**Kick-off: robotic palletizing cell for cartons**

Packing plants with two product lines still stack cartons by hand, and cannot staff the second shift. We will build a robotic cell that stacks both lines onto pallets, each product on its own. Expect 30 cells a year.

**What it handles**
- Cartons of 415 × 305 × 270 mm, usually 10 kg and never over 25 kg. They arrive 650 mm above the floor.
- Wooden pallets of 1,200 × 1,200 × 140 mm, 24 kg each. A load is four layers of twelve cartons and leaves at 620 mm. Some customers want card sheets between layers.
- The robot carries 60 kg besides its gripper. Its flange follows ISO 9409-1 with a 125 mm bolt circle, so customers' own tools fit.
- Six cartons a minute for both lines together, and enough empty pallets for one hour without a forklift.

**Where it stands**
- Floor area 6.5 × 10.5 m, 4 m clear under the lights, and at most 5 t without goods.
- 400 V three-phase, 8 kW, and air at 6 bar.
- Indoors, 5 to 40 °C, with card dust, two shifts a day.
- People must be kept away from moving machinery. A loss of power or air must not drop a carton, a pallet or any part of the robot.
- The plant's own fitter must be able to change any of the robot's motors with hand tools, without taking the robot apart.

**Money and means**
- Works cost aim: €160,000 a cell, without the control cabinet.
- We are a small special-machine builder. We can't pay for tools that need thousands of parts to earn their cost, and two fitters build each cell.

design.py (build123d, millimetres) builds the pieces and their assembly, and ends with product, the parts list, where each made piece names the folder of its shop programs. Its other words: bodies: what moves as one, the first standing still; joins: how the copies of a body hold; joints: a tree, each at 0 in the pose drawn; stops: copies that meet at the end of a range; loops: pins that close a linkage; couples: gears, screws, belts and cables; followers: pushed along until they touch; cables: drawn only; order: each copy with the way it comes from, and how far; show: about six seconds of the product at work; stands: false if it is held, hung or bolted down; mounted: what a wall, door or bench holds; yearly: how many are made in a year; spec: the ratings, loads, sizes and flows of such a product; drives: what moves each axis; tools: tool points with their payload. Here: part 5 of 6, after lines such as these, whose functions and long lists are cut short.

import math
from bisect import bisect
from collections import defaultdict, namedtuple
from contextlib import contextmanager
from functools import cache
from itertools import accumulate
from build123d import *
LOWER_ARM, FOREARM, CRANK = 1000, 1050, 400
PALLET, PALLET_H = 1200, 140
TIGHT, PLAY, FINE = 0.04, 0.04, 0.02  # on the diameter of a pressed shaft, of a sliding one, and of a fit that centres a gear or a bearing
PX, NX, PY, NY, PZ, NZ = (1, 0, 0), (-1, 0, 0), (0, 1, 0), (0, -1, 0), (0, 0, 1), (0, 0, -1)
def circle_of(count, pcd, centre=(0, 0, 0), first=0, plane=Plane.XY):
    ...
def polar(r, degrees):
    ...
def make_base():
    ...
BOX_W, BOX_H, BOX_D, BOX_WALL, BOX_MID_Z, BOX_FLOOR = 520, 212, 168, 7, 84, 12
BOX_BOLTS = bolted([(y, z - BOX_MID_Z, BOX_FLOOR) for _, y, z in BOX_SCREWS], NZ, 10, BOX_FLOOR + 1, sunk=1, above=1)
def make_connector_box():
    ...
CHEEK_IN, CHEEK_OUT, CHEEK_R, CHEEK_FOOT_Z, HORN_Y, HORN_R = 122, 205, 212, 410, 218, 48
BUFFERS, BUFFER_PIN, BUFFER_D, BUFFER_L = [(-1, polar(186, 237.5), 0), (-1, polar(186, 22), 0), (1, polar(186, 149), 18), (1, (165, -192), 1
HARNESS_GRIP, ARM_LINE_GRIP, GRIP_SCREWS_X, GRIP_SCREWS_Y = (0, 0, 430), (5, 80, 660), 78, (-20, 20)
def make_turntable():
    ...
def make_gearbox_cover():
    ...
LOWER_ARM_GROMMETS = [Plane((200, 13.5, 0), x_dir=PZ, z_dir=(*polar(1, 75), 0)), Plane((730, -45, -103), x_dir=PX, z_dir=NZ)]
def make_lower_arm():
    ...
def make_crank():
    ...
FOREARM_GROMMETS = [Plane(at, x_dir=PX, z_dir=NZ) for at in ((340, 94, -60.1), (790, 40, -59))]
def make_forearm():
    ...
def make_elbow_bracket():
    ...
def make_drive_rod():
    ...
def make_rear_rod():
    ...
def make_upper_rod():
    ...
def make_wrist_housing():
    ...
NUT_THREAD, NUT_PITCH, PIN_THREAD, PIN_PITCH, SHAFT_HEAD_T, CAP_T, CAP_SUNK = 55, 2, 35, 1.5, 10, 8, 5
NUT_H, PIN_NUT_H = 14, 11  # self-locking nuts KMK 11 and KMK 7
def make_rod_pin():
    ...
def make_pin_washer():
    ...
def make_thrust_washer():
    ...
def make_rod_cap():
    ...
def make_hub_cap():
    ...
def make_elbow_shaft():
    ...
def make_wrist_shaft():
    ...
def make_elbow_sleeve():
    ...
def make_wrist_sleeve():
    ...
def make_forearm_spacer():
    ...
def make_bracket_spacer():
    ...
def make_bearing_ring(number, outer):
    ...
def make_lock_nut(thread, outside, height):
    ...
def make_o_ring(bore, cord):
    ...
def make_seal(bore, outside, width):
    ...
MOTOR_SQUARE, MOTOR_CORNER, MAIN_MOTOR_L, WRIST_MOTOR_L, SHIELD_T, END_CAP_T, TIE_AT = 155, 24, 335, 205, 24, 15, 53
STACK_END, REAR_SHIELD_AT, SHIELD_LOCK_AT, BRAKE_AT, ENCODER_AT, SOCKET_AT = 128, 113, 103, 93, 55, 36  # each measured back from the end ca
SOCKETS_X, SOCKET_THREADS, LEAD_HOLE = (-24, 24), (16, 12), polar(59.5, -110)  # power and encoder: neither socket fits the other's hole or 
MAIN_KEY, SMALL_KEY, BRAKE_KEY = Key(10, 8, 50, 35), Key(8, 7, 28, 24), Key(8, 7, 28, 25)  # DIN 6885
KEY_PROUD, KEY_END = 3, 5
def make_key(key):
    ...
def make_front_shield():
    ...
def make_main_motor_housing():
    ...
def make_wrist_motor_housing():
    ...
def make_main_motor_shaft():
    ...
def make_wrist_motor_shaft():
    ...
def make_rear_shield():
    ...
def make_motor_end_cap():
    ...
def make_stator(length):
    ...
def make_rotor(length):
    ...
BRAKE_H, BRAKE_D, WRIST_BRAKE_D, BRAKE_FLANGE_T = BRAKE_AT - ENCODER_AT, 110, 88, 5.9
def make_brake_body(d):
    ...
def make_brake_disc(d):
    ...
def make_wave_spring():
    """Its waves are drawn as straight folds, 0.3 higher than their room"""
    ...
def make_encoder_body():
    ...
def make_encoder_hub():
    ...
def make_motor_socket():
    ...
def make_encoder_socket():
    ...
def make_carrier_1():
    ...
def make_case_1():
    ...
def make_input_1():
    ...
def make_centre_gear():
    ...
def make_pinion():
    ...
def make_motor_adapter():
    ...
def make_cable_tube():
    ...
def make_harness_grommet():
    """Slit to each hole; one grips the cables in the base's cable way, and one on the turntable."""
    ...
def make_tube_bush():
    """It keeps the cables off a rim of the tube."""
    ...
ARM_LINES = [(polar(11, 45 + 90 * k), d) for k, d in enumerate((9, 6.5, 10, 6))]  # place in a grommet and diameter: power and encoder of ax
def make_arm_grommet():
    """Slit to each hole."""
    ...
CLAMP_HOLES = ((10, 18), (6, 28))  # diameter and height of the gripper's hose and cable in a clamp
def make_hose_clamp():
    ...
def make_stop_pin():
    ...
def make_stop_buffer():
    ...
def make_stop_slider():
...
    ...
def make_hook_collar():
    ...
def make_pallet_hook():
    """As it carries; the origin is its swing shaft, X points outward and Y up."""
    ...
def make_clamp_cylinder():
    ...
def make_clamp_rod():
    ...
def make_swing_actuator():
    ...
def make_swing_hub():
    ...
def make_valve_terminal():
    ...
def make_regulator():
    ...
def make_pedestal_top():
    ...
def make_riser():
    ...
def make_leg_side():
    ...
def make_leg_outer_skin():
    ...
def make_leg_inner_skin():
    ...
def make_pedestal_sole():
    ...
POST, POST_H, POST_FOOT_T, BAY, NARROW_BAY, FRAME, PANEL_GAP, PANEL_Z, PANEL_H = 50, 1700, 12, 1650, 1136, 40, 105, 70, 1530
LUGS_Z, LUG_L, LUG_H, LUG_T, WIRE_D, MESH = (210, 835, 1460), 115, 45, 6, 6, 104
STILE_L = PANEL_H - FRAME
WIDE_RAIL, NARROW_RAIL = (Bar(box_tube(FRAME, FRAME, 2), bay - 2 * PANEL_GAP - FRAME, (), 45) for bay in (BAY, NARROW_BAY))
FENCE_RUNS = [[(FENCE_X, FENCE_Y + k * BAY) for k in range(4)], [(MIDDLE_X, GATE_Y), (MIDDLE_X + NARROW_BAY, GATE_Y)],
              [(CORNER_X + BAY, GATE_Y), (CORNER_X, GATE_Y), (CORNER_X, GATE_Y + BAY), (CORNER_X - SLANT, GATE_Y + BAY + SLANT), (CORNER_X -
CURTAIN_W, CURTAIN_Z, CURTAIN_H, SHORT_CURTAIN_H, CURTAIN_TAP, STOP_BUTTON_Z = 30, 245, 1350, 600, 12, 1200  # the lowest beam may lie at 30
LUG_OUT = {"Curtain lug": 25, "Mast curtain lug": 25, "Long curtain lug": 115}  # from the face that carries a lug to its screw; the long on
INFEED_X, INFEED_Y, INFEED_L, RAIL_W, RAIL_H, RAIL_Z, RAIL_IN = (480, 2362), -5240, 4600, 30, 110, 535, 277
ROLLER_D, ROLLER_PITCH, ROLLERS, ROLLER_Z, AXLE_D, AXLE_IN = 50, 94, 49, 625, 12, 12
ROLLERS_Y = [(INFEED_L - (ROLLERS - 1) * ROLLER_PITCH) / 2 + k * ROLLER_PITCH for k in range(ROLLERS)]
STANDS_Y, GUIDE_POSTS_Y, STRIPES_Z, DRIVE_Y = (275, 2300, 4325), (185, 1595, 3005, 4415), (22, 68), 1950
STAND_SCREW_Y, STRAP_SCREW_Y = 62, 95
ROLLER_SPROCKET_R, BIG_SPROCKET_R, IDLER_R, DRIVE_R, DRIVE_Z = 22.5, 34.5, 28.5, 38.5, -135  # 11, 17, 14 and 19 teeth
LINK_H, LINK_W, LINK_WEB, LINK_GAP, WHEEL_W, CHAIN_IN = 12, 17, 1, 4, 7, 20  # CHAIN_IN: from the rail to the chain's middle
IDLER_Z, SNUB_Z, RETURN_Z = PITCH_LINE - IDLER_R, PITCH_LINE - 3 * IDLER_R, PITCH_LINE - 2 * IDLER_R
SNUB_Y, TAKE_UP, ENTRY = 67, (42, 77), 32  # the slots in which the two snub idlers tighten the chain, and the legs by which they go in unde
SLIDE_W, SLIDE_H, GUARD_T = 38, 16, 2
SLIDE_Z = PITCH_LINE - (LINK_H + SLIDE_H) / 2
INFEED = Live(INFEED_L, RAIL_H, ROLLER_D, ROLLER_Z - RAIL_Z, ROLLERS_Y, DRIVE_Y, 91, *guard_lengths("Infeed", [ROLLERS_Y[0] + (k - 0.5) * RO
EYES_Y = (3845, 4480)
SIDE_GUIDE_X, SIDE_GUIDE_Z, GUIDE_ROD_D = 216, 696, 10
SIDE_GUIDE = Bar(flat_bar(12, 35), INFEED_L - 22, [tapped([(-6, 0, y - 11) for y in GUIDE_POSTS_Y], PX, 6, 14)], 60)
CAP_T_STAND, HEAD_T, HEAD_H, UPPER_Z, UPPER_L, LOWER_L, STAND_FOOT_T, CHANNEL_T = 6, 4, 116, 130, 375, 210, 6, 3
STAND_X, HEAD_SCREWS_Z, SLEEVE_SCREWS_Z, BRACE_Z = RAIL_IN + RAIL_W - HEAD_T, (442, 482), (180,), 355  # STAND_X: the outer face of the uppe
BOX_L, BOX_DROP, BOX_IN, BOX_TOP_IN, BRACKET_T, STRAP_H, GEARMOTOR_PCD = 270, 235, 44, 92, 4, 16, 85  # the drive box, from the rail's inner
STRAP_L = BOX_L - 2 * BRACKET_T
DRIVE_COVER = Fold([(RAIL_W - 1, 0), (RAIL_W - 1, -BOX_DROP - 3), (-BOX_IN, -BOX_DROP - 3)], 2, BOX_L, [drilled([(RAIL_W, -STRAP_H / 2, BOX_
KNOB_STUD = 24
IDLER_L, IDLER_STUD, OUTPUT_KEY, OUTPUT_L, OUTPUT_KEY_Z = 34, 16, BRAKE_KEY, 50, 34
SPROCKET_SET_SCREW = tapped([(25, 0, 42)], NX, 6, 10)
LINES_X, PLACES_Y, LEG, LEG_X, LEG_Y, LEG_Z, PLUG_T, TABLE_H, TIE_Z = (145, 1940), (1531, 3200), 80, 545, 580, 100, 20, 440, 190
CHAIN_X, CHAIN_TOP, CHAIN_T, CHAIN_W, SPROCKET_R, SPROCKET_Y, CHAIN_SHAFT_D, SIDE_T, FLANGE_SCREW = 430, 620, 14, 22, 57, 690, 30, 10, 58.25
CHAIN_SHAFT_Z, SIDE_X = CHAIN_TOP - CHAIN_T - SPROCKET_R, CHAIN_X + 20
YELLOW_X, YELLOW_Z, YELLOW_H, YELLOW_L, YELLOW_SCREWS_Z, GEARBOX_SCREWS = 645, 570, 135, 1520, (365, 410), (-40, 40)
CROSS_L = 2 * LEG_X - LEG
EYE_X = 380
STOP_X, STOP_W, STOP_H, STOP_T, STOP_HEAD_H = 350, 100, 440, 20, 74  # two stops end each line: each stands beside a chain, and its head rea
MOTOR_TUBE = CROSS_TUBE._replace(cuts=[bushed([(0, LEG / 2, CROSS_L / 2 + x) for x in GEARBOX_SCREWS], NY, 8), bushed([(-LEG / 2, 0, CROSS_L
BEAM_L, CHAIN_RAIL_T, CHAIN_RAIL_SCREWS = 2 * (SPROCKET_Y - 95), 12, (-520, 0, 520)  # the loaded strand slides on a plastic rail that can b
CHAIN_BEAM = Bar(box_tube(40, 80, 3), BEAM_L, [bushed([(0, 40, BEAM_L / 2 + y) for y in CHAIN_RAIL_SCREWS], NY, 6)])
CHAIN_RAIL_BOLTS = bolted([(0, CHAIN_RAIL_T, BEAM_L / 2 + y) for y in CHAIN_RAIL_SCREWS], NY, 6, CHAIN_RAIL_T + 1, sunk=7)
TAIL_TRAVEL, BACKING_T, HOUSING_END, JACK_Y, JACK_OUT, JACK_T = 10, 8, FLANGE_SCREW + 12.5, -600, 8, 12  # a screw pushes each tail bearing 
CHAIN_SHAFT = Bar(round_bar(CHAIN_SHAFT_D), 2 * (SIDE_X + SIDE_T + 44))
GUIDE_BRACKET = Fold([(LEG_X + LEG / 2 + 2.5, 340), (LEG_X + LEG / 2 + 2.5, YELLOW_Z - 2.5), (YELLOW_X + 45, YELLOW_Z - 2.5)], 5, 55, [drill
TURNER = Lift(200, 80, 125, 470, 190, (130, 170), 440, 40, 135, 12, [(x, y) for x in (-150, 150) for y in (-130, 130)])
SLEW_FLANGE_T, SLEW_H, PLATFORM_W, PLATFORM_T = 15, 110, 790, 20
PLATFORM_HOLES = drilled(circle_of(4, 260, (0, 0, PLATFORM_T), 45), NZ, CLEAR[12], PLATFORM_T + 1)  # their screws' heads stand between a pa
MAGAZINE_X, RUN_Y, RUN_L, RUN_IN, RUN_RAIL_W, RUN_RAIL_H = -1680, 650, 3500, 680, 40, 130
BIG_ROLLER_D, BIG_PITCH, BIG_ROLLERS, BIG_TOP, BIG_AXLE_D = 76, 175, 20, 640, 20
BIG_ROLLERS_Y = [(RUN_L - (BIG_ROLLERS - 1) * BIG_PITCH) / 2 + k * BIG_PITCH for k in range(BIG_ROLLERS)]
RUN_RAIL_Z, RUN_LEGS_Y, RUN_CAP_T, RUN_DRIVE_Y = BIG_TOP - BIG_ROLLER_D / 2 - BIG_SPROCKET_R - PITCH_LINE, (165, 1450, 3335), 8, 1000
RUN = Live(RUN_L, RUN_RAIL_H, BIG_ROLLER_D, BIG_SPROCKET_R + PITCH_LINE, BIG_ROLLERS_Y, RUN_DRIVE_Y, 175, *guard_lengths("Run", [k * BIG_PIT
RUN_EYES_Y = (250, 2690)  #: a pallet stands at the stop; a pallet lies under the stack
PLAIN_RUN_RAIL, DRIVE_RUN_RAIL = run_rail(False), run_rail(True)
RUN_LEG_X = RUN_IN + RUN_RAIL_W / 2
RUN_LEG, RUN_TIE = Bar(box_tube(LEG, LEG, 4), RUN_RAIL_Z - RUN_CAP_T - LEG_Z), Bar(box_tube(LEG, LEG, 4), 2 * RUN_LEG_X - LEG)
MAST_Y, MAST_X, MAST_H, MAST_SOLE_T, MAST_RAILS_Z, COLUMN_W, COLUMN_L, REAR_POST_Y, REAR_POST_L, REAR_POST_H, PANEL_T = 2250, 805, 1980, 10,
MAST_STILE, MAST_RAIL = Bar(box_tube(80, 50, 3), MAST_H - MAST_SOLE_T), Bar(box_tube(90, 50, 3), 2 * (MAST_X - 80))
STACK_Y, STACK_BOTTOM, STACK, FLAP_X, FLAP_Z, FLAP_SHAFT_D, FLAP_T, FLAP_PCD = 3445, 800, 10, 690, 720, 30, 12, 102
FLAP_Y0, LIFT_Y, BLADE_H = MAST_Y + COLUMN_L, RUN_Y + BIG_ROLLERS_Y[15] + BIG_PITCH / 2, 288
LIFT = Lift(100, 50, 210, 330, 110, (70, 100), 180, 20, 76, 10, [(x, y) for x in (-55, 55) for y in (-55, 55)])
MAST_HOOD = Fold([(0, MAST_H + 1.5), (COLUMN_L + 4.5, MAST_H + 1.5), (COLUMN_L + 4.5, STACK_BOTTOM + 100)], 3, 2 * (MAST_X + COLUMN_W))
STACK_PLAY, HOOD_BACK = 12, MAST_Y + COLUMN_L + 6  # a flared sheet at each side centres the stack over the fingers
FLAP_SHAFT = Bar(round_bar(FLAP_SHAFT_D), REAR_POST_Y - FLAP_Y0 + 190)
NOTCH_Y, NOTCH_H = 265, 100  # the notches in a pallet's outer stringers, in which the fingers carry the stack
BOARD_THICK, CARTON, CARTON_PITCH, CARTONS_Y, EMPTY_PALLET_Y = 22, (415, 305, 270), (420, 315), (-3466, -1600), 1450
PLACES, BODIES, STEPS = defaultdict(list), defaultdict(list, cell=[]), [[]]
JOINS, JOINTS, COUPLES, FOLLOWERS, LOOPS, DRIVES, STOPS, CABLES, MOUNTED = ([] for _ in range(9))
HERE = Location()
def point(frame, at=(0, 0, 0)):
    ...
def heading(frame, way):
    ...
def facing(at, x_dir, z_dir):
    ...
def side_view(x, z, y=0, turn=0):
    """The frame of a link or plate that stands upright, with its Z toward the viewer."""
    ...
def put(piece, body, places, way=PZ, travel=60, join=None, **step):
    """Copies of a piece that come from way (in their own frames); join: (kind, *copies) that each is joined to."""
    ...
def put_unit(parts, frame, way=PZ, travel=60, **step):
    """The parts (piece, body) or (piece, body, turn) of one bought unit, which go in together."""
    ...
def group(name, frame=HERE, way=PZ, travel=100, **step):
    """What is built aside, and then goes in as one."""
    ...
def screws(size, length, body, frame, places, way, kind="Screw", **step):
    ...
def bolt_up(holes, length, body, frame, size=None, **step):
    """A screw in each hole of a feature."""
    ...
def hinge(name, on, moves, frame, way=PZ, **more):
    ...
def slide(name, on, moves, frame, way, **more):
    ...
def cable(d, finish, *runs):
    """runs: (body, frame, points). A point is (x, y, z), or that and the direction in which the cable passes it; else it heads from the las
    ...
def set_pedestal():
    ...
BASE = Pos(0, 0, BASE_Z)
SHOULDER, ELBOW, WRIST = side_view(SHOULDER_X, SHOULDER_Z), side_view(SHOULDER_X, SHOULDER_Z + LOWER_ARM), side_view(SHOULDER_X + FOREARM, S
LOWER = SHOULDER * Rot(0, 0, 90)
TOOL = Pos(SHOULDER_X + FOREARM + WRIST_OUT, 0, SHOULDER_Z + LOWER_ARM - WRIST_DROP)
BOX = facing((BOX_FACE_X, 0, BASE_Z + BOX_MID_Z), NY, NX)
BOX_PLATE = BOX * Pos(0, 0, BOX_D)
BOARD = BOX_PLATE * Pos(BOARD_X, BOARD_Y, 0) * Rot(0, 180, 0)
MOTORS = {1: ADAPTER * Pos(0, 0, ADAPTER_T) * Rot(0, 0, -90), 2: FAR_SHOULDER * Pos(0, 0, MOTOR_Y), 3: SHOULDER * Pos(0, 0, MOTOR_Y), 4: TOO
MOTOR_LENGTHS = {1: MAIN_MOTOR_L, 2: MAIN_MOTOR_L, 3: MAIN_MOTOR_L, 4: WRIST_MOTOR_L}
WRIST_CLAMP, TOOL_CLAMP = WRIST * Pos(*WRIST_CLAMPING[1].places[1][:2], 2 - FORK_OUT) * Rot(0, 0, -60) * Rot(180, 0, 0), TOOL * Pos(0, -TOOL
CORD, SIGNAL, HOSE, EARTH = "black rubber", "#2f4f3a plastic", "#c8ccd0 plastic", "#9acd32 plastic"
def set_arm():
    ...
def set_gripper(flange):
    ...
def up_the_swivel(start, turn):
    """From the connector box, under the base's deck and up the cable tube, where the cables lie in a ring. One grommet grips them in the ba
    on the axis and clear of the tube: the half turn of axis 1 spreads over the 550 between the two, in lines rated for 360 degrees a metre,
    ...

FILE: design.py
def along_the_arm(k):
    """Four cables, gripped by a grommet on the turntable and where they enter and leave each link. Behind the shoulder they stand in a loop, beside the drive rod, that is 100 longer than the arm
    needs at full lean; they cross the elbow and the wrist pivot on the far side, on the pivot's own axis, so that no angle changes their length."""
    (u, v), lane, (x, y, z) = ARM_LINES[k][0], 52, ARM_LINE_GRIP
    through = lambda body, frame, plane, way: (body, frame * plane.location, [(u, v, z, way) for z in (8, -22)[::-way[2]]])
    return [("turntable", BASE, [(x + v, y + u, z - 8, PZ), (x + v, y + u, z + 22, PZ), (v - 105, lane + 8 + u, 860)]), ("lower arm", LOWER, [(285 - v, 280, -lane - u), (245 - v, 125, -lane - u)]),
            through("lower arm", LOWER, LOWER_ARM_GROMMETS[0], NZ), ("lower arm", LOWER, [(300, v - 85, u, PX), (600, v - 70, u, PX)]), through("lower arm", LOWER, LOWER_ARM_GROMMETS[1], PZ),
            ("lower arm", LOWER, [(830, -30 - v, u - 180), (LOWER_ARM, -v, u - 175)]), ("forearm", ELBOW, [(220, 70 - v, -u - 150)]),
            through("forearm", ELBOW, FOREARM_GROMMETS[0], NZ), ("forearm", ELBOW, [(430, 88 - v, 10 - u, PX), (700, 52 - v, 10 + u)]), through("forearm", ELBOW, FOREARM_GROMMETS[1], PZ),
            ("forearm", ELBOW, [(890, 25 - v, u - 145)]), ("wrist", WRIST, [(0, -v, u - 155, PX)])]


def round_axis_4(k):
    """The gripper's hose and, bonded on top of it, its cable: from the clamp on the wrist to the clamp on the gripper, in a preformed coil of four turns that holds its own shape.
    A turn of axis 4 either way closes it to a radius of 93 or opens it to 151."""
    z, turns = CLAMP_HOLES[0][1] + 8 * k, range(60, -1500, -45)
    through = [(x, 0, CLAMP_HOLES[k][1], PX) for x in (-12, 12)]
    radii = [COIL_R] * (len(turns) - 2) + [COIL_R + 12, COIL_R + 35]
    coil = [(*polar(r, turn), z + COIL_RISE * (1 - n / (len(turns) - 1)), (*polar(1, turn - 90), 0)) for n, (r, turn) in enumerate(zip(radii, turns))]
    return [("wrist", WRIST_CLAMP, through), ("wrist", TOOL, [(*polar(COIL_R + 25, 120), COIL_RISE + z), *coil[:17]]), ("tool", TOOL, coil[17:]), ("tool", TOOL_CLAMP, through)]


def set_harness():
    socket = lambda n, k: BOX_PLATE * Pos(HAN_X[n], 24 - 16 * k, -13)
    plug = lambda at: BOARD * Pos(*at, STANDOFF_H + BOARD_T + 7)
    for k, (axis, turns) in enumerate({1: (162, 198), 2: (90, 126), 3: (234, 270), 4: (306, 54)}.items()):
        for n, (turn, x, start, d, finish) in enumerate(zip(turns, SOCKETS_X, (socket(0, k), plug(ENCODER_PLUGS[k])), (9 if axis == 4 else 11, 6.5), (CORD, SIGNAL))):
            z = MOTOR_LENGTHS[axis] - SOCKET_AT
            end = (x, -MOTOR_SQUARE / 2 - 30, z, PY)
            if axis == 1:
                way = [("turntable", BASE, [(-75, 6 - 16 * n, 500, NX), (-220, 14 - 10 * n, 470)]), ("turntable", MOTORS[1], [(x, -165, z - 90, PZ), end])]
            elif axis == 4:
                way = [*along_the_arm(n), ("wrist", MOTORS[4], [(x + 60, -168 + x / 3, z, NX), end])]
            else:
                side = 1 if axis == 2 else -1
                way = [("turntable", BASE, [(70, side * (14 + 14 * n), 505, PX), (180, side * (45 + 12 * n), 485)]), ("turntable", MOTORS[axis], [(x, -265, CHEEK_IN - MOTOR_Y, PZ), (x, -262, CHEEK_OUT - MOTOR_Y + 10, PZ), (x, -160, 110), (x, -155, z - 55, PZ), end])]
            cable(d, finish, *up_the_swivel(start, turn), *way)
    x, y = REGULATOR_AT
    cable(10, HOSE, *up_the_swivel(BOX_PLATE * Pos(*AIR_INLET, -8), 18), *along_the_arm(2), *round_axis_4(0), ("tool", TOOL, [(-130, -TOOL_CLAMP_R, 14), (x, -175, -50), (x, y + 30, -95, NY)]))
    cable(6, HOSE, *up_the_swivel(socket(1, 0), 342), *along_the_arm(3), *round_axis_4(1), ("tool", TOOL, [(-140, -TOOL_CLAMP_R, 28), (-235, -130, -60), (-250, -110, -165), (-252, -190, -200), (-270, -290, -225), (GUARD_X, -370, -272, NZ)]))
    cable(8, HOSE, ("tool", TOOL, [(x + 30, y, -95, PX), (-90, -258, -156, NZ), (-150, -290, -280), (GUARD_X + 50, -370, -305, NX)]))
    for k, at in enumerate((CYLINDER_X[0] + 20, CYLINDER_X[1] - 20)):
        cable(6, HOSE, ("tool", TOOL, [(-262 + 14 * k, -347, -305, PY), (-248 + 14 * k, -190, -265), (-248 + 14 * k, -120, -245), (at, -CYLINDER_SQUARE / 2, GUIDE_Z, PY)]))
    stud = BOX_PLATE * Pos(*EARTH_STUD, -9)
    cable(4, EARTH, ("cell", socket(0, 4), [(0, 8, 0, NZ), (-30, 0, -30)]), ("cell", stud, [(0, 0, 0, PZ)]))
    cable(4, EARTH, ("cell", stud, [(0, 0, 0, NZ)]), ("cell", BOX, [(*BOX_BOLTS.places[2][:2], BOX_FLOOR + 9, NZ)]))
    for start, end, d in ((socket(1, 2), plug(SIGNAL_PLUG), 7), (socket(0, 1.5), plug(BRAKE_PLUG), 5), *((BOX_PLATE * Pos(*at, BOX_PLATE_T - 22), plug((BUTTON_PLUG[0] + 9 - 6 * k, BUTTON_PLUG[1])), 3) for k, at in enumerate(BUTTONS))):
        middle = (start.position + end.position) / 2 + Vector(7 * d, 0, 0)
        cable(d, CORD, ("cell", HERE, [(*start.position, PX), tuple(middle), (*end.position, NX)]))


# ---------------------------------------------------------------- conveyors
def set_live_rollers(line, edge, live, kind, roller, places, down):
    """The chain drive on the inside of a rail, the rollers at their places and, once the chain is hung, its guide and guard; edge: the rail's inner lower edge, with X along it, Y up and Z outward; down: where its cable drops to the floor."""
    box, wheels = edge * Pos(live.drive_y, 0, 0), []
    across, along = box * Rot(0, -90, 0), edge * Pos(live.length, 0, 0) * Rot(0, -90, 0)

    def set_idler(at, crossed, *moves):
        name = f"{line} idler {len(wheels) + 1}"
        wheels.append((name, put_unit([("Idler stud", "cell"), ("Idler wheel", name)], at, path=[heading(at, move) for move in moves])[1], crossed))
        hinge(name, "cell", name, facing(point(at, (0, 0, CHAIN_IN)), PY, PX))

    for y in (live.idler_y, live.length - live.idler_y):
        set_idler(edge * Pos(y, IDLER_Z, 0) * Rot(0, 180, 0), False, (0, 0, IDLER_STUD + 1), (0, 120, 0))
    with group("drive box", edge, NY, 60):
        motor_at, strap_at = box * Pos(0, DRIVE_Z, -BOX_IN), across * Pos(RAIL_W / 2 - 1, -STRAP_H / 2, -STRAP_L / 2)
        bracket = put("Drive bracket", "cell", box * Pos(0, 0, -BOX_IN))
        cheeks = put("Drive cheek", "cell", [across * Pos(0, 0, z) for z in (-BOX_L / 2, STRAP_L / 2)], PY, 250, ("weld", bracket))
        put("Drive strap", "cell", strap_at, PY, 30, ("weld", *cheeks))
        by = put_unit([("Roller gearmotor", "cell"), ("Gearmotor shaft", line)], motor_at, NZ, 80)
        screws(6, 16, "cell", motor_at, circle_of(4, GEARMOTOR_PCD, (0, 0, BRACKET_T), 45), NZ)
        with group("sprocket", motor_at, travel=60):
            sprocket = put("Drive sprocket", line, motor_at)
            screws(6, 6, line, motor_at, [(OUTPUT_KEY.shaft / 2 + KEY_PROUD + 6, 0, SPROCKET_SET_SCREW.places[0][2])], NX, "Set screw")
        for s in (-1, 1):
            set_idler(box * Pos(s * SNUB_Y, SNUB_Z, BRACKET_T - BOX_IN), True, (s * (TAKE_UP[1] - SNUB_Y), 0, 0), (0, -ENTRY, 0), (0, 0, 90))
            put("Nut M10", "cell", box * Pos(s * SNUB_Y, SNUB_Z, -BOX_IN) * Rot(180, 0, 0), travel=20)
    screws(8, 25, "cell", strap_at, [(-1, -STRAP_H / 2, STRAP_L / 2 + s * STRAP_SCREW_Y) for s in (-1, 1)], PY)
    hinge(line, "cell", line, motor_at)
    DRIVES.append({"joint": line, "by": by, "rated": 37, "peak": 70, "speed": 480})
    cable(9, CORD, ("cell", motor_at, [(40, -78, -215, PX)]), ("cell", edge, [(down - 70, -205, -70), (down, -290, -22, NY), (down, -edge.position.Z + 5, -22, NY)]))
    for k, at in enumerate(places, 1):
        name = f"{line} roller {k}"
        _, shell = put_unit([(f"{roller} axle", "cell"), (f"{roller} shell", name)], at, NZ, 60)
        hinge(name, "cell", name, at)
        if 1 < k < len(places):
            wheels.append((name, shell, True))
    chain = put(f"{kind} chain", "cell", edge * Pos(0, 0, -CHAIN_IN - LINK_W / 2), in_place="threaded")
    put(f"{kind} chain guide", "cell", along * Pos(0, SLIDE_Z, 0), NX, SLIDE_W + 5)
    for piece, start, end in live.guards:
        with group("chain guard", along, NX, 50):
            guard = put(piece, "cell", along * Pos(0, 0, live.length - end))
            for z, way, shut in ((0, NZ, end >= live.length), (live.length - GUARD_T, PZ, start <= 0)):
                if shut:
                    put(f"{kind} guard end", "cell", along * Pos(0, 0, z), way, 20, ("weld", guard))
            put("Wear pad", "cell", [edge * Pos(y, GUARD_T, -CHAIN_IN) for y in live.screws if start < y < end and abs(y - live.drive_y) > BOX_L / 2 + 50], join=("glue", guard))
        put(f"{piece} lid", "cell", along * Pos(0, 0, live.length - end), PY, 110)
    screws(6, 55, "cell", edge, [(y, SLIDE_Z, -SLIDE_W - 2 * GUARD_T) for y in live.screws], PZ)
    cover = across * Pos(0, 0, -BOX_L / 2)
    put("Drive cover", "cell", cover, PX, 120)
    bolt_up(DRIVE_COVER.holes[0], 12, "cell", cover, 5)
    COUPLES.extend({"follows": name, "drive": line, "between": [wheel, sprocket], "belt": chain, "crossed": crossed} for name, wheel, crossed in wheels)

def set_stand(frame):
    sides = [frame * Rot(0, 0, turn) for turn in (0, 180)]
    with group("leg stand"):
        legs = put("Upper leg", "cell", [side * Pos(STAND_X, 0, UPPER_Z) for side in sides])
        put("Stand brace", "cell", frame * facing((STAND_X - CHANNEL_T, -19, BRACE_Z), NY, NX), PY, 200, ("weld", *legs))
        for side in sides:
            with group("foot", side, NZ, 100):
                lower = put("Lower leg", "cell", side * Pos(STAND_X + CHANNEL_T, 0, STAND_FOOT_T))
                MOUNTED.append(put("Stand foot", "cell", side * Pos(STAND_X - 16, 0, 0), NZ, join=("weld", lower)))
            with group("head", side, PX, 50):
                head = put("Stand head", "cell", side * facing((STAND_X, 0, RAIL_Z - CAP_T_STAND), PY, PX))
                put("Stand cap", "cell", side * Pos(RAIL_IN + RAIL_W / 2, 0, RAIL_Z - CAP_T_STAND), join=("weld", head))
            screws(6, 16, "cell", side, [(STAND_X + HEAD_T, 0, z) for z in HEAD_SCREWS_Z] + [(STAND_X + CHANNEL_T, 0, z) for z in SLEEVE_SCREWS_Z], NX)
            put("Nut M6", "cell", [side * Plane((STAND_X - CHANNEL_T, 0, z), z_dir=NX).location for z in HEAD_SCREWS_Z + SLEEVE_SCREWS_Z], travel=120)


def set_infeed(line, x, eye_y):
    frame = Pos(x, INFEED_Y, 0)
    for y in STANDS_Y:
        set_stand(frame * Pos(0, y, 0))
    rails = {s: frame * facing((s * (RAIL_IN + RAIL_W / 2), INFEED_L * (s > 0), RAIL_Z), (s, 0, 0), (0, -s, 0)) for s in (1, -1)}
    for s, at in rails.items():
        rail = put("Drive rail" if s > 0 else "Plain rail", "cell", at, PX, 20)
        screws(8, 16, "cell", at, [(-2, -CAP_T_STAND, y + v * STAND_SCREW_Y) for y in STANDS_Y for v in (-1, 1)], PY, path=[[0, 0, -160], [-s * 60, 0, 0]])
        put("Slot strip", "cell", [at * Pos(0, z, 0) for z in STRIPES_Z], PX, 8, ("snap", rail))
        put("Rail cap", "cell", [at, at * Pos(0, 0, INFEED_L) * Rot(0, 180, 0)], NZ, 20, ("press", rail))
        if s > 0:
            set_live_rollers(line, frame * facing((RAIL_IN, 0, RAIL_Z), PY, PX), INFEED, "Infeed", "Roller", [frame * facing((0, y, ROLLER_Z), PY, PX) for y in ROLLERS_Y], STANDS_Y[1])
    for s in rails:
        side = frame * Pos(0, INFEED_L / 2, 0) * Rot(0, 0, 90 - 90 * s) * Pos(0, -INFEED_L / 2, 0)
        posts = [side * Pos(RAIL_IN + RAIL_W / 2, y, RAIL_Z + RAIL_H) for y in GUIDE_POSTS_Y]
        put("Guide post", "cell", posts, travel=15)
        put("Side guide", "cell", side * facing((SIDE_GUIDE_X + 6, (INFEED_L - SIDE_GUIDE.length) / 2, SIDE_GUIDE_Z), NX, PY), PY, 40)
        put("Guide rod", "cell", [side * Plane((SIDE_GUIDE_X + 12, y, SIDE_GUIDE_Z), z_dir=PX).location for y in GUIDE_POSTS_Y], travel=140)
        put("Star knob", "cell", [side * Pos(RAIL_IN + RAIL_W / 2, y, SIDE_GUIDE_Z + GUIDE_ROD_D / 2 + KNOB_STUD) for y in GUIDE_POSTS_Y], travel=20)
    put("Photocell", "cell", frame * Pos(-RAIL_IN - RAIL_W / 2, eye_y, RAIL_Z + RAIL_H), travel=15)
    x, drop = -RAIL_IN - RAIL_W - 8, STANDS_Y[2] - 95
    s = math.copysign(1, drop - eye_y)
    cable(4, CORD, ("cell", frame, [(x + 23, eye_y + 10 * s, RAIL_Z + RAIL_H + 12, (0, s, 0)), (x, eye_y + 60 * s, RAIL_Z + RAIL_H + 8), (x, drop - 55 * s, RAIL_Z + 45), (x, drop, RAIL_Z - 100, NZ), (x, drop, 3, NZ)]))


def weld_bushes(frame, bar, copy):
    for holes in (cut for cut in bar.cuts if cut.more):
        put(f"Weld bush M{holes.more}", "cell", [frame * Plane(at, z_dir=holes.way).location for at in holes.places], NZ, 25, ("weld", copy))


def plug_ends(piece, frame, bar, copy):
    put(piece, "cell", [frame * Rot(180, 0, 0), frame * Pos(0, 0, bar.length)], travel=20, join=("press", copy))


def set_levelled_leg(piece, at):
    leg = put(piece, "cell", at * Pos(0, 0, LEG_Z))
    put("Leg plug", "cell", at * Pos(0, 0, LEG_Z - PLUG_T), NZ, 20, ("weld", leg))
    return leg


def set_pallet_stops(frame, y, z, host):
    """A pair of stops whose faces lie from y on, and whose feet are at z."""
    put("Pallet stop", "cell", [frame * facing((s * STOP_X, y + STOP_T * (s > 0), z), (s, 0, 0), (0, -s, 0)) for s in (1, -1)], PY, 20, ("weld", host))


def set_pallet_place(line, frame, last):
    sides = [frame * Rot(0, 0, turn) for turn in (0, 180)]
    feet = [side * Pos(LEG_X, s * LEG_Y, 0) for side in sides for s in (-1, 1)]
    with group("pallet conveyor"):
        legs = [set_levelled_leg("Pallet leg", at) for at in feet]
        tops = []
        for s, upper, ends in ((-1, "Cross tube", (legs[0], legs[3])), (1, "Motor tube", (legs[1], legs[2]))):
            low, high = (frame * facing((-CROSS_L / 2, s * LEG_Y, z), PY, PX) for z in (TIE_Z, TABLE_H - LEG / 2))
            put("Cross tube", "cell", low, PX, 90, ("weld", *ends))
            tops.append(put(upper, "cell", high, PX, 90, ("weld", *ends)))
        weld_bushes(high, MOTOR_TUBE, tops[1])
        for s in (1, -1):
            cheek = put("Chain side", "cell", frame * facing((s * (SIDE_X + SIDE_T / 2) - SIDE_T / 2, 0, 0), PY, PX), PY, 40, ("weld", *tops))
            put("Jack lug", "cell", frame * facing((s * (SIDE_X + SIDE_T + 16), JACK_Y, CHAIN_SHAFT_Z), (s, 0, 0), PY), PX, 20, ("weld", cheek))
            beam = frame * side_view(s * CHAIN_X, CHAIN_TOP - CHAIN_T - CHAIN_RAIL_T - 40, BEAM_L / 2)
            tube_copy = put("Chain beam", "cell", beam, PY, 100, ("weld", cheek))
            weld_bushes(beam, CHAIN_BEAM, tube_copy)
            plug_ends("Beam plug", beam, CHAIN_BEAM, tube_copy)
            put("Chain rail", "cell", beam * Pos(0, 40, 0), PY, 30)
            bolt_up(CHAIN_RAIL_BOLTS, 16, "cell", beam * Pos(0, 40, 0))
        if last:
            set_pallet_stops(frame, LEG_Y + LEG / 2, CHAIN_TOP + 80 - STOP_H, tops[1])
        for at, leg in zip(feet, legs):
            put("Leg cap", "cell", at * Pos(0, 0, TABLE_H), travel=20, join=("press", leg))
        MOUNTED.extend(put("Levelling foot", "cell", feet, NZ, 50))
    sprockets = {}
    for s, body in ((1, line), (-1, line + " tail")):
        axis, under_stops = frame * facing((0, s * SPROCKET_Y, CHAIN_SHAFT_Z), PY, PX), last and s > 0
        hubs = sprockets[s] = put("Sprocket", body, [axis * Pos(0, 0, CHAIN_X) * Rot(0, 180, 0), axis * Pos(0, 0, -CHAIN_X)], path=[[0, 170, 0] if under_stops else [0, 0, 140]])
        if s > 0:
            by = put_unit([("Chain gearmotor", "cell"), ("Hollow shaft", body)], axis, PY, 200)
            screws(8, 16, "cell", frame, [(x, LEG_Y, TABLE_H + 8) for x in GEARBOX_SCREWS], NZ)
            hubs = [*hubs, by[1]]
            cable(9, CORD, ("cell", axis, [(95, -106, -240, NY), (95, 5 - CHAIN_SHAFT_Z, -240, NY)]))
        else:
            put("Backing plate", "cell", [axis * Rot(0, turn, 0) * Pos(0, 0, SIDE_X - BACKING_T) for turn in (0, 180)], PY, 140)
        shaft = put("Chain shaft", body, axis * Pos(0, 0, -CHAIN_SHAFT.length / 2), travel=CHAIN_SHAFT.length, join=("press", *hubs))
        for turn in (0, 180):
            at = axis * Rot(0, turn, 0) * Pos(0, 0, SIDE_X + SIDE_T)
            JOINS.append([put_unit([("Flange housing", "cell"), ("Flange insert", body)], at, travel=50)[1], shaft, "press"])
            way_in = {"path": [heading(at, (0, 0, 60)), [0, 300, 0]]} if under_stops else {}
            screws(10, 25 if s > 0 else 30, "cell", at, [(x, 0, 13) for x in (-FLANGE_SCREW, FLANGE_SCREW)], NZ, **way_in)
        hinge(body, "cell", body, axis)
    jacks = [frame * facing((s * (SIDE_X + SIDE_T + JACK_OUT), JACK_Y, CHAIN_SHAFT_Z), PX, PY) for s in (1, -1)]
    for at in jacks:
        screws(8, 50, "cell", at, [(0, 0, HOUSING_END + 50 - SPROCKET_Y - JACK_Y)], NZ, "Set screw")
        put("Thin nut M8", "cell", at * Pos(0, 0, JACK_T), travel=25)
    eye = frame * facing((EYE_X, LEG_Y - LEG / 2, TABLE_H - LEG / 2), PZ, NY)
    put("Photocell", "cell", eye, travel=15)
    cable(4, CORD, ("cell", eye, [(-14, 0, 12, NX), (3 - eye.position.Z, 0, 12, NX)]))
    chains = put("Chain", "cell", [frame * facing((s * CHAIN_X - CHAIN_W / 2, 0, CHAIN_SHAFT_Z), PY, PX) for s in (1, -1)], in_place="threaded")
    COUPLES.append({"follows": line + " tail", "drive": line, "between": [sprockets[-1][0], sprockets[1][0]], "belt": chains[0]})
    DRIVES.append({"joint": line, "by": by, "rated": 190, "peak": 380, "speed": 170})
    for side in sides:
        brackets = [side * side_view(0, 0, s * LEG_Y + GUIDE_BRACKET.length / 2) for s in (-1, 1)]
        with group("pallet guide", side, PX, 40):
            guide = put("Yellow guide", "cell", side * side_view(0, 0, YELLOW_L / 2))
            put("Guide bracket", "cell", brackets, NY, 30, ("weld", guide))
        for at in brackets:
            bolt_up(GUIDE_BRACKET.holes[0], 16, "cell", at, 8)
    return chains


def set_turner(frame):
    by = put_unit([("Turner cylinder", "cell"), ("Turner rod", "turner lift")], frame)
    MOUNTED.append(by[0])
    head = frame * Pos(0, 0, TURNER.top)
    slewing = put_unit([("Slewing housing", "turner lift"), ("Slewing ring", "turner")], head)
    screws(12, 30, "turner lift", head * Pos(0, 0, SLEW_FLANGE_T), TURNER.screws, NZ)
    put("Turning platform", "turner", head * Pos(0, 0, SLEW_H))
    bolt_up(PLATFORM_HOLES, 35, "turner", head * Pos(0, 0, SLEW_H), 12)
    slide("turner lift", "cell", "turner lift", frame * Pos(0, 0, 300), PZ, range=[0, TURNER.stroke], after={"load.slide": 300})
    STOPS.extend({"joint": "turner lift", "at": end, "between": by} for end in (0, TURNER.stroke))
    hinge("turner", "turner lift", "turner", head * Pos(0, 0, SLEW_H - 20), range=[-180, 180], after={"load.slide": 300, "turner lift": TURNER.stroke})
    DRIVES.extend([{"joint": "turner lift", "by": by, "rated": 17000, "peak": 18800, "speed": 100}, {"joint": "turner", "by": slewing, "rated": 400, "peak": 800, "speed": 30, "brake": True}])
    for y, z in ((-40, 70), (40, 230), (0, 380)):
        cable(10, HOSE, ("cell", frame, [(-TURNER.body[0], y, z, NX), (-215, y, z - 55, NZ), (-215, y, 5, NZ)]))
    for d, y in ((9, -400), (6, -440)):
        cable(d, CORD, ("turner lift", head, [(225, y, 0, NZ)]), ("cell", frame, [(60, y, 250), (225, y, 5, NZ)]))


def set_pallet_run(line):
    frame = Pos(MAGAZINE_X, RUN_Y, 0)
    for y in RUN_LEGS_Y:
        feet = [frame * Pos(s * RUN_LEG_X, y, 0) for s in (-1, 1)]
        with group("trestle"):
            legs = [set_levelled_leg("Run leg", at) for at in feet]
            tie = put("Run tie", "cell", frame * facing((-RUN_TIE.length / 2, y, TIE_Z), PY, PX), PX, 90, ("weld", *legs))
            if y == RUN_LEGS_Y[0]:
                set_pallet_stops(Pos(MAGAZINE_X, 0, 0), EMPTY_PALLET_Y - PALLET / 2 - STOP_T, TIE_Z + LEG / 2, tie)
            for at, leg in zip(feet, legs):
                put("Run leg cap", "cell", at * Pos(0, 0, RUN_RAIL_Z - RUN_CAP_T), join=("weld", leg))
            MOUNTED.extend(put("Levelling foot", "cell", feet, NZ, 50))
    lift = Pos(MAGAZINE_X, LIFT_Y, 0)
    by = put_unit([("Lift cylinder", "cell"), ("Lift rod", "lift")], lift)
    MOUNTED.append(by[0])
    with group("lift table"):
        table = put("Lift table", "lift", lift * Pos(0, 0, LIFT.top))
        put("Lift blade", "lift", [lift * side_view(0, LIFT.top + 12, s * 2 * BIG_PITCH + 6) for s in (-1, 1)], PY, 30, ("weld", table))
    screws(10, 30, "lift", lift * Pos(0, 0, LIFT.top + 12), LIFT.screws, NZ)
    slide("lift", "cell", "lift", lift * Pos(0, 0, 300), PZ, range=[0, LIFT.stroke], after={"stack": 300})
    STOPS.extend({"joint": "lift", "at": end, "between": by} for end in (0, LIFT.stroke))
    DRIVES.append({"joint": "lift", "by": by, "rated": 4200, "peak": 4700, "speed": 100})
    for y, z in ((-30, 70), (0, 160), (30, 270)):
        cable(10, HOSE, ("cell", lift, [(70, y, z, PX), (135, y, z - 62, NZ), (135, y, 5, NZ)]))
    for s in (1, -1):
        rail = frame * facing((s * RUN_LEG_X, RUN_L * (s > 0), RUN_RAIL_Z + RUN_RAIL_H / 2), (s, 0, 0), (0, -s, 0))
        piece, bar = ("Drive run rail", DRIVE_RUN_RAIL) if s > 0 else ("Plain run rail", PLAIN_RUN_RAIL)
        with group("run rail", rail, PX, 20):
            tube_copy = put(piece, "cell", rail)
            weld_bushes(rail, bar, tube_copy)
            plug_ends("Rail plug", rail, bar, tube_copy)
        screws(8, 16, "cell", frame, [(s * RUN_LEG_X, y + v * STAND_SCREW_Y, RUN_RAIL_Z - RUN_CAP_T) for y in RUN_LEGS_Y for v in (-1, 1)], PZ)
        if s > 0:
            set_live_rollers(line, frame * facing((RUN_IN, 0, RUN_RAIL_Z), PY, PX), RUN, "Run", "Pallet roller", [frame * facing((0, y, BIG_TOP - BIG_ROLLER_D / 2), PY, PX) for y in BIG_ROLLERS_Y], RUN_LEGS_Y[1] - 55)
    for y in RUN_EYES_Y:
        eye = frame * Pos(-RUN_LEG_X, y, RUN_RAIL_Z + RUN_RAIL_H)
        put("Photocell", "cell", eye, travel=15)
        cable(4, CORD, ("cell", eye, [(-14, 0, 12, NX), (-45, 0, -30, NZ), (-45, 0, 3 - eye.position.Z, NZ)]))


# ---------------------------------------------------------------- light curtains and stop buttons
Mount = namedtuple("Mount", "host lug face curtain_h", defaults=[CURTAIN_H])  # face: its X points out of the post or column that is its host


def on_post(run, k, way, lug="Curtain lug"):
    return Mount(FENCE_RUNS[run][k], lug, facing(Vector(FENCE_RUNS[run][k]) + Vector(way) * (POST / 2), way, PZ))


def on_column(s, y):
    return Mount(s, "Mast curtain lug", facing((MAGAZINE_X + s * (MAST_X + COLUMN_W), y, 0), (s, 0, 0), PZ))


def under_magazine(s):
    """On the front of a column; the short curtain ends just below the mast's frame."""
    return Mount(s, "Mast curtain lug", facing((MAGAZINE_X + s * (MAST_X + COLUMN_W / 2), MAST_Y, 0), NY, PZ), SHORT_CURTAIN_H)


def stand(mount):
    return mount.face * Pos(LUG_OUT[mount.lug], 0, 0)


OUTFEED_MOUNT = on_post(0, -1, PY, "Long curtain lug")
# Over the two infeeds, across both pallet lines between their places, between the fence and the magazine, and under the magazine
CURTAINS = [(on_post(2, 0, PY), on_post(1, 0, PY)), (on_post(1, 1, PY), on_post(0, 0, NX)), (OUTFEED_MOUNT, on_column(1, stand(OUTFEED_MOUNT).position.Y)), (on_post(2, -1, PY), on_column(-1, MAST_Y + 40)),
            (under_magazine(1), under_magazine(-1))]
STOP_BUTTONS = [on_post(1, 0, NY), on_post(0, -1, PX), on_post(2, -1, NX)]  # at the infeeds, the discharge and the magazine


def weld_lugs(host, copy):
    lugs = [(mount, z) for pair in CURTAINS for mount in pair for z in (CURTAIN_Z - LUG_T, CURTAIN_Z + mount.curtain_h)] + [(mount, STOP_BUTTON_Z - LUG_T) for mount in STOP_BUTTONS]
    for mount, z in lugs:
        if mount.host == host:
            put(mount.lug, "cell", mount.face * Pos(0, 0, z), PX, 20, ("weld", copy))


def set_guarding():
    for pair in CURTAINS:
        kind = "Curtain" if pair[0].curtain_h == CURTAIN_H else "Short curtain"
        for piece, mount, mate in zip((f"{kind} sender", f"{kind} receiver"), pair, pair[::-1]):
            at = stand(mount) * Pos(0, 0, CURTAIN_Z)
            put(piece, "cell", facing(at.position, stand(mate).position - stand(mount).position, PZ), path=[heading(at, (40, 0, 0))])
            screws(6, 16, "cell", at, [(0, 0, -LUG_T)], PZ)
            screws(6, 16, "cell", at, [(0, 0, mount.curtain_h + LUG_T)], NZ)
            cable(5, CORD, ("cell", at, [(CURTAIN_W / 2, 0, 8, PX), (50, 0, -35, NZ), (50, 0, 3 - CURTAIN_Z, NZ)]))
    for mount in STOP_BUTTONS:
        at = stand(mount) * Pos(0, 0, STOP_BUTTON_Z)
        put("Stop button", "cell", at, PX, 60)
        screws(6, 16, "cell", at, [(0, 0, -LUG_T)], PZ)
        cable(5, CORD, ("cell", at, [(-10, 25, 0, NZ), (-20, 12, -120, NZ), (-20, 12, POST_FOOT_T + 3 - STOP_BUTTON_Z, NZ)]))


# ---------------------------------------------------------------- magazine
def set_magazine():
    frame = Pos(MAGAZINE_X, 0, 0)
    mirrored = lambda s, y, length: frame * Pos(s * MAST_X, y + length * (s < 0), MAST_SOLE_T) * Rot(0, 0, 90 - 90 * s)
    lug_at = lambda s, y: frame * facing((s * FLAP_X, y + 12 * (s > 0), FLAP_Z), (s, 0, 0), (0, -s, 0))
    with group("mast", travel=700):
        stiles, columns = [], []
        for s in (-1, 1):
            MOUNTED.append(put("Mast sole", "cell", frame * Pos(s * (MAST_X + 41), MAST_Y + COLUMN_L / 2, 0)))
            stiles.append(put("Mast stile", "cell", frame * Pos(s * (MAST_X - 40), MAST_Y + 15, MAST_SOLE_T), join=("weld", MOUNTED[-1])))
            columns.append(put("Mast column", "cell", mirrored(s, MAST_Y, COLUMN_L), join=("weld", MOUNTED[-1], stiles[-1])))
            put("Flap lug", "cell", lug_at(s, FLAP_Y0), (0, 0, -s), 20, ("weld", columns[-1]))
            weld_lugs(s, columns[-1])
        for z in MAST_RAILS_Z:
            put("Mast rail", "cell", frame * facing((-MAST_RAIL.length / 2, MAST_Y + 15, z), PZ, PX), PY, 60, ("weld", *stiles))
        put("Mast guard", "cell", frame * side_view(0, (MAST_RAILS_Z[0] + MAST_RAILS_Z[-1]) / 2, MAST_Y + 42), NZ, 20, ("weld", *stiles))
        put("Guard frame", "cell", frame * side_view(0, 0, MAST_Y - 10), travel=20, join=("weld", *stiles))
        hood = put("Mast hood", "cell", frame * facing((-MAST_HOOD.length / 2, MAST_Y, 0), PY, PX), PY, 1100, ("weld", *columns))
    for s, body in ((-1, "left flap"), (1, "right flap")):
        with group("rear post", way=(s, 0, 0), travel=60):
            MOUNTED.append(put("Rear post sole", "cell", frame * Pos(s * (MAST_X + COLUMN_W / 2), REAR_POST_Y + REAR_POST_L / 2, 0)))
            post = put("Rear post", "cell", mirrored(s, REAR_POST_Y, REAR_POST_L), join=("weld", MOUNTED[-1]))
            put("Flap lug", "cell", lug_at(s, REAR_POST_Y - 12), (0, 0, s), 20, ("weld", post))
        axis = frame * side_view(s * FLAP_X, FLAP_Z, FLAP_Y0)
        with group("flap", way=(-s, 0, 0), travel=120):
            shaft = put("Flap shaft", body, axis * Pos(0, 0, 140 - FLAP_SHAFT.length))
            for y in (-NOTCH_Y, NOTCH_Y):
                put("Flap finger", body, frame * facing((s * FLAP_X, STACK_Y + y - s * FLAP_T / 2, FLAP_Z), (-s, 0, 0), (0, s, 0)), (0, 0, math.copysign(1, s * y)), 650, ("weld", shaft))
        by = put_unit([("Flap actuator", "cell"), ("Flap hub", body)], axis, path=[[0, -150, 0], [-s * 300, 0, 0], [0, -500, 0]])
        screws(10, 25, "cell", axis, circle_of(4, FLAP_PCD, (0, 0, -12), 45), PZ)
        at = frame * facing((s * FLAP_X, REAR_POST_Y, FLAP_Z), PZ, PY)
        JOINS.extend([hub, shaft, "press"] for hub in (by[1], put_unit([("Flange housing", "cell"), ("Flange insert", body)], at)[1]))
        screws(10, 25, "cell", at, [(x, 0, 13) for x in (-FLANGE_SCREW, FLANGE_SCREW)], NZ)
        put("Stack guide", "cell", frame * facing((0, REAR_POST_Y if s > 0 else HOOD_BACK, 0), (s, 0, 0), (0, -s, 0)), PY, 1100, ("weld", hood, post))
        hinge(body, "cell", body, axis, (0, 0, -s), range=[0, 25], after={"stack": 300})
        DRIVES.append({"joint": body, "by": by, "rated": 200, "peak": 220, "speed": 90})
        for z in (45, 90):
            cable(8, HOSE, ("cell", axis, [(s * 60, 0, z, (s, 0, 0)), (s * 200, -140, z, NY), (s * 200, MAST_SOLE_T + 4 - FLAP_Z, z, NY)]))


# ---------------------------------------------------------------- fence
def set_fence():
    for run in FENCE_RUNS:
        bays = []
        for a, b in zip(run, run[1:]):
            way = Vector(b) - Vector(a)
            span = NARROW_BAY if way.length < BAY - 1 else BAY
            bays.append((facing((Vector(a) + Vector(b)) / 2, way, PZ) * Pos(0, 10 * (abs(way.length - span) < 1), 0), span))
        for k, at in enumerate(run):
            with group("post"):
                MOUNTED.append(put("Post foot", "cell", Pos(*at)))
                post = put("Fence post", "cell", Pos(*at, POST_FOOT_T), join=("weld", MOUNTED[-1]))
                for (middle, span), end in [(bays[n], e) for n, e in ((k - 1, 1), (k, -1)) if 0 <= n < len(bays)]:
                    put("Fence lug", "cell", [middle * facing((end * (span - POST - LUG_L) / 2, -end * LUG_T / 2, z), (-end, 0, 0), (0, end, 0)) for z in LUGS_Z], PX, 20, ("weld", post))
                weld_lugs(at, post)
                put("Post plug", "cell", Pos(*at, POST_H - 4), travel=20, join=("press", post))
        for middle, span in bays:
            kind, rail = ("Wide", WIDE_RAIL) if span == BAY else ("Narrow", NARROW_RAIL)
            panel = middle * Pos(0, -(LUG_T + FRAME) / 2, PANEL_Z + PANEL_H / 2)
            with group("panel", panel, NY, 60):
                stiles = put("Panel stile", "cell", [panel * Rot(0, turn, 0) * Pos(-rail.length / 2, 0, -STILE_L / 2) for turn in (0, 180)])
                put(f"{kind} panel rail", "cell", [panel * facing((-rail.length / 2, 0, s * STILE_L / 2), (0, 0, -s), PX) for s in (-1, 1)], NX, 60, ("weld", *stiles))
                put(f"{kind} mesh", "cell", panel * side_view(0, 0), travel=40, join=("weld", *stiles))
            screws(6, 8, "cell", panel, [(s * rail.length / 2, FRAME / 2 - 2, z - PANEL_Z - PANEL_H / 2) for s in (-1, 1) for z in LUGS_Z], PY, path=[heading(panel, (0, -60, 0))])


# ---------------------------------------------------------------- pallets and cartons
PICK = Vector(INFEED_X[0], CARTONS_Y[1])
PLACE = Vector(LINES_X[1] - CARTON_PITCH[0], PLACES_Y[0] - 1.5 * CARTON_PITCH[1])
POLE = tuple((PICK + PLACE) / 2 + Vector(0, 0, 1).cross(PLACE - PICK) / 2)[:2]  # a quarter turn about it takes a carton from the one to the other
FEED_RUN, CARRY_H, PLACE_H = 630, 1000, CHAIN_TOP + PALLET_H + 3 * CARTON[2] - ROLLER_Z - ROLLER_D / 2
TURNED_H = TURNER.top + SLEW_H + PLATFORM_T + TURNER.stroke - CHAIN_TOP  # how far the turner lifts its pallet


def set_load(at, chains, short):
    """A pallet and its cartons; the one that is still short of two lies over the turner."""
    body = "load" if short else "cell"
    below = put("Pallet", body, at * Pos(0, 0, CHAIN_TOP), join=None if short else ("rests", *chains))
    level = lambda k: at * Pos(0, 0, CHAIN_TOP + PALLET_H + k * CARTON[2])
    for k in range(4 - short):
        below = put("Carton layer", body, level(k) * Rot(0, 0, 90 - 90 * (k % 2)), join=("rests", below))
    if short:
        for i, j in [(i, j) for j in range(4) for i in range(3)][2:]:
            put("Carton", body, level(3) * Pos((i - 1) * CARTON_PITCH[0], (j - 1.5) * CARTON_PITCH[1], 0), travel=280, join=("rests", below))


def set_cell():
    set_pedestal()
    set_gripper(set_arm())
    set_harness()
    for k, (x, eye_y) in enumerate(zip(INFEED_X, EYES_Y), 1):
        set_infeed(f"infeed {k}", x, eye_y)
        for n, y in enumerate(CARTONS_Y, 1):
            at = Pos(x, y, ROLLER_Z + ROLLER_D / 2)
            put("Carton", f"carton {k}.{n}", at * Rot(0, 0, 90), travel=100)
            if (k, n) != (1, 2):
                slide(f"carton {k}.{n}", "cell", f"carton {k}.{n}", at, PY, range=[0, FEED_RUN], loose=True)
    turned_at = (LINES_X[1], PLACES_Y[0])
    JOINTS.append({"name": "load", "type": "turn-slide", "on": "cell", "moves": "load", "at": [*turned_at, CHAIN_TOP], "axis": list(PZ), "range": {"slide": [0, 300], "turn": [-90, 0]},
                   "after": {"axis 3": -12, "picked.slide": PLACE_H + 0.5, "picked.turn": 90, "load.slide": TURNED_H}, "loose": True})
    JOINTS.append({"name": "picked", "type": "turn-slide", "on": "load", "moves": "carton 1.2", "at": [*POLE, 0], "axis": list(PZ), "range": {"slide": [0, CARRY_H], "turn": [0, 90]}, "after": {"axis 3": -12, "picked.slide": CARRY_H}, "loose": True})
    places = [(Pos(x, y, 0), (x, y) == turned_at) for x in LINES_X for y in PLACES_Y]
    chains = [set_pallet_place(f"pallet place {k}", at, k % 2 == 0) for k, (at, _) in enumerate(places, 1)]
    set_turner(Pos(*turned_at))
    set_pallet_run("pallet run")
    set_magazine()
    set_fence()
    set_guarding()
    for (at, short), pair in zip(places, chains):
        set_load(at, pair, short)
    empty = Pos(MAGAZINE_X, EMPTY_PALLET_Y, BIG_TOP)
    put("Pallet", "empty pallet", empty)
    slide("empty pallet", "cell", "empty pallet", empty, PY, range=[0, 150], loose=True)
    stack = Pos(MAGAZINE_X, STACK_Y, STACK_BOTTOM)
    below = put("Pallet", "stack", stack)
    for k in range(1, STACK):
        below = put("Pallet", "stack", stack * Pos(0, 0, k * PALLET_H), join=("rests", below))
    slide("stack", "cell", "stack", stack, PZ, range=[0, 300], loose=True)


set_cell()


def copies(name, piece):
    return [place * piece for place in PLACES[name]]


if __name__ == "__main__":
    assembly = Compound(children=[
        *copies("Pedestal top", make_pedestal_top()),  # Pedestal top
        *copies("Riser", make_riser()),  # Riser
        *copies("Leg side", make_leg_side()),  # Leg side
        *copies("Leg outer skin", make_leg_outer_skin()),  # Leg outer skin
        *copies("Leg inner skin", make_leg_inner_skin()),  # Leg inner skin
        *copies("Pedestal sole", make_pedestal_sole()),  # Pedestal sole
        *copies("Base", make_base()),  # Base
        *copies("Swivel reducer carrier", make_carrier_1()),  # Swivel reducer carrier
        *copies("Swivel reducer case", make_case_1()),  # Swivel reducer case
        *copies("Swivel reducer input", make_input_1()),  # Swivel reducer input
        *copies("O-ring 130x2", make_o_ring(130, 2)),  # O-ring 130x2
        *copies("O-ring 305x3", make_o_ring(305, 3)),  # O-ring 305x3
        *copies("Centre gear", make_centre_gear()),  # Centre gear
        *copies("Turntable", make_turntable()),  # Turntable
        *copies("Seal 65x85x10", make_seal(65, 85, 10)),  # Seal 65x85x10
        *copies("Stop pin", make_stop_pin()),  # Stop pin
        *copies("Stop buffer", make_stop_buffer()),  # Stop buffer
        *copies("Cable tube", make_cable_tube()),  # Cable tube
        *copies("Harness grommet", make_harness_grommet()),  # Harness grommet
        *copies("Tube bush", make_tube_bush()),  # Tube bush
        *copies("Harness bracket", make_harness_bracket()),  # Harness bracket
        *copies("Arm line bracket", make_arm_line_bracket()),  # Arm line bracket
        *copies("Stop slider", make_stop_slider()),  # Stop slider
        *copies("Shoulder screw", make_shoulder_screw()),  # Shoulder screw
        *copies("Buffer pin", make_dowel(BUFFER_PIN[0] + TIGHT, BUFFER_PIN[1])),  # Buffer pin
        *copies("Buffer", make_buffer()),  # Buffer
        *copies("Arm grommet", make_arm_grommet()),  # Arm grommet
        *copies("Crank", make_crank()),  # Crank
        *copies("Lower arm", make_lower_arm()),  # Lower arm
        *copies("Main reducer carrier", make_main_carrier()),  # Main reducer carrier
        *copies("Main reducer case", make_main_case()),  # Main reducer case
        *copies("Main reducer input", make_main_input()),  # Main reducer input
        *copies("O-ring 255x3", make_o_ring(255, 3)),  # O-ring 255x3
        *copies("Front shield", make_front_shield()),  # Front shield
        *copies("Main motor shaft", make_main_motor_shaft()),  # Main motor shaft
        *copies("Main rotor", make_rotor(MAIN_MOTOR_L)),  # Main rotor
        *copies("Bearing 6208 inner", make_bearing_ring("6208", outer=False)),  # Bearing 6208 inner
        *copies("Bearing 6208 outer", make_bearing_ring("6208", outer=True)),  # Bearing 6208 outer
        *copies("Bearing 6206 inner", make_bearing_ring("6206", outer=False)),  # Bearing 6206 inner
        *copies("Bearing 6206 outer", make_bearing_ring("6206", outer=True)),  # Bearing 6206 outer
        *copies("Key 8x7x28", make_key(SMALL_KEY)),  # Key 8x7x28
        *copies("Seal 40x55x8", make_seal(40, 55, 8)),  # Seal 40x55x8
        *copies("Key 10x8x50", make_key(MAIN_KEY)),  # Key 10x8x50
        *copies("Main motor housing", make_main_motor_housing()),  # Main motor housing
        *copies("Main stator", make_stator(MAIN_MOTOR_L)),  # Main stator
        *copies("Rear shield", make_rear_shield()),  # Rear shield
        *copies("Wave spring", make_wave_spring()),  # Wave spring
        *copies("Brake body", make_brake_body(BRAKE_D)),  # Brake body
        *copies("Brake disc", make_brake_disc(BRAKE_D)),  # Brake disc
        *copies("Encoder body", make_encoder_body()),  # Encoder body
        *copies("Encoder hub", make_encoder_hub()),  # Encoder hub
        *copies("Motor socket", make_motor_socket()),  # Motor socket
        *copies("Encoder socket", make_encoder_socket()),  # Encoder socket
        *copies("Motor end cap", make_motor_end_cap()),  # Motor end cap
        *copies("Gearbox cover", make_gearbox_cover()),  # Gearbox cover
        *copies("Forearm", make_forearm()),  # Forearm
        *copies("Bearing 32012 inner", make_bearing_ring("32012", outer=False)),  # Bearing 32012 inner
        *copies("Bearing 32012 outer", make_bearing_ring("32012", outer=True)),  # Bearing 32012 outer
        *copies("Forearm spacer", make_forearm_spacer()),  # Forearm spacer
        *copies("Bracket spacer", make_bracket_spacer()),  # Bracket spacer
        *copies("Elbow shaft", make_elbow_shaft()),  # Elbow shaft
        *copies("Elbow sleeve", make_elbow_sleeve()),  # Elbow sleeve
        *copies("Wrist housing", make_wrist_housing()),  # Wrist housing
        *copies("Wrist shaft", make_wrist_shaft()),  # Wrist shaft

        *copies("Wrist sleeve", make_wrist_sleeve()),  # Wrist sleeve
        *copies("Lock nut KMK11", make_lock_nut(NUT_THREAD, 75, NUT_H)),  # Lock nut KMK11
        *copies("Hub cap", make_hub_cap()),  # Hub cap
        *copies("Upper rod", make_upper_rod()),  # Upper rod
        *copies("Bearing 22208 inner", make_bearing_ring("22208", outer=False)),  # Bearing 22208 inner
        *copies("Bearing 22208 outer", make_bearing_ring("22208", outer=True)),  # Bearing 22208 outer
        *copies("Rod pin", make_rod_pin()),  # Rod pin
        *copies("Thrust washer", make_thrust_washer()),  # Thrust washer
        *copies("Lock nut KMK7", make_lock_nut(PIN_THREAD, 52, PIN_NUT_H)),  # Lock nut KMK7
        *copies("Rod cap", make_rod_cap()),  # Rod cap
        *copies("Elbow bracket", make_elbow_bracket()),  # Elbow bracket
        *copies("Rear rod", make_rear_rod()),  # Rear rod
        *copies("Drive rod", make_drive_rod()),  # Drive rod
        *copies("Pin washer", make_pin_washer()),  # Pin washer
        *copies("Motor adapter", make_motor_adapter()),  # Motor adapter
        *copies("O-ring 145x2", make_o_ring(145, 2)),  # O-ring 145x2
        *copies("Pinion", make_pinion()),  # Pinion
        *copies("Connector box", make_connector_box()),  # Connector box
        *copies("Connector plate", make_connector_plate()),  # Connector plate
        *copies("Harness socket", make_harness_socket()),  # Harness socket
        *copies("Air inlet", make_air_inlet()),  # Air inlet
        *copies("Brake button", make_brake_button()),  # Brake button
        *copies("Thin nut M12", make_nut(12, 6)),  # Thin nut M12
        *copies("Thin nut M8", make_nut(8, 4)),  # Thin nut M8
        *copies("Nut M6", make_nut(6, 5.2, 1.8)),  # Nut M6
        *copies("Standoff", make_standoff()),  # Standoff
        *copies("Measurement board", make_measurement_board()),  # Measurement board
        *copies("Wrist motor shaft", make_wrist_motor_shaft()),  # Wrist motor shaft
        *copies("Wrist rotor", make_rotor(WRIST_MOTOR_L)),  # Wrist rotor
        *copies("Wrist motor housing", make_wrist_motor_housing()),  # Wrist motor housing
        *copies("Wrist stator", make_stator(WRIST_MOTOR_L)),  # Wrist stator
        *copies("Wrist brake body", make_brake_body(WRIST_BRAKE_D)),  # Wrist brake body
        *copies("Wrist brake disc", make_brake_disc(WRIST_BRAKE_D)),  # Wrist brake disc
        *copies("Wrist reducer carrier", make_carrier_4()),  # Wrist reducer carrier
        *copies("Wrist reducer case", make_case_4()),  # Wrist reducer case
        *copies("Wrist reducer input", make_input_4()),  # Wrist reducer input
        *copies("O-ring 131x3", make_o_ring(131, 3)),  # O-ring 131x3
        *copies("Tool flange", make_tool_flange()),  # Tool flange
        *copies("Hose clamp", make_hose_clamp()),  # Hose clamp
        *copies("Tool spigot", make_tool_spigot()),  # Tool spigot
        *copies("Adapter plate", make_adapter_plate()),  # Adapter plate
        *copies("Bridge cheek", make_bridge_cheek()),  # Bridge cheek
        *copies("Gripper deck", make_gripper_deck()),  # Gripper deck
        *copies("Shaft hanger", make_shaft_hanger()),  # Shaft hanger
        *copies("Clamp cylinder", make_clamp_cylinder()),  # Clamp cylinder
        *copies("Clamp rod", make_clamp_rod()),  # Clamp rod
        *copies("Jaw beam", make_jaw_beam()),  # Jaw beam
        *copies("Guide bush", make_guide_bush()),  # Guide bush
        *copies("Guide liner", make_guide_liner()),  # Guide liner
        *copies("Jaw slat", make_jaw_slat()),  # Jaw slat
        *copies("Jaw lip", make_jaw_lip()),  # Jaw lip
        *copies("Guide shaft", make_guide_shaft()),  # Guide shaft
        *copies("Backstop post", make_backstop_post()),  # Backstop post
        *copies("Backstop rail", make_backstop_rail()),  # Backstop rail
        *copies("Backstop finger", make_backstop_finger()),  # Backstop finger
        *copies("Grip pad", make_grip_pad()),  # Grip pad
        *copies("Regulator", make_regulator()),  # Regulator
        *copies("Gripper flank", make_gripper_flank()),  # Gripper flank
        *copies("Valve plate", make_valve_plate()),  # Valve plate
        *copies("Valve terminal", make_valve_terminal()),  # Valve terminal
        *copies("Swing bush", make_swing_bush()),  # Swing bush
        *copies("Swing actuator", make_swing_actuator()),  # Swing actuator
        *copies("Swing hub", make_swing_hub()),  # Swing hub
        *copies("Swing shaft", make_swing_shaft()),  # Swing shaft
        *copies("Long swing shaft", make_long_swing_shaft()),  # Long swing shaft
        *copies("Arm hub", make_arm_hub()),  # Arm hub
        *copies("Arm tube", make_arm_tube()),  # Arm tube
        *copies("Hook collar", make_hook_collar()),  # Hook collar
        *copies("Pallet hook", make_pallet_hook()),  # Pallet hook
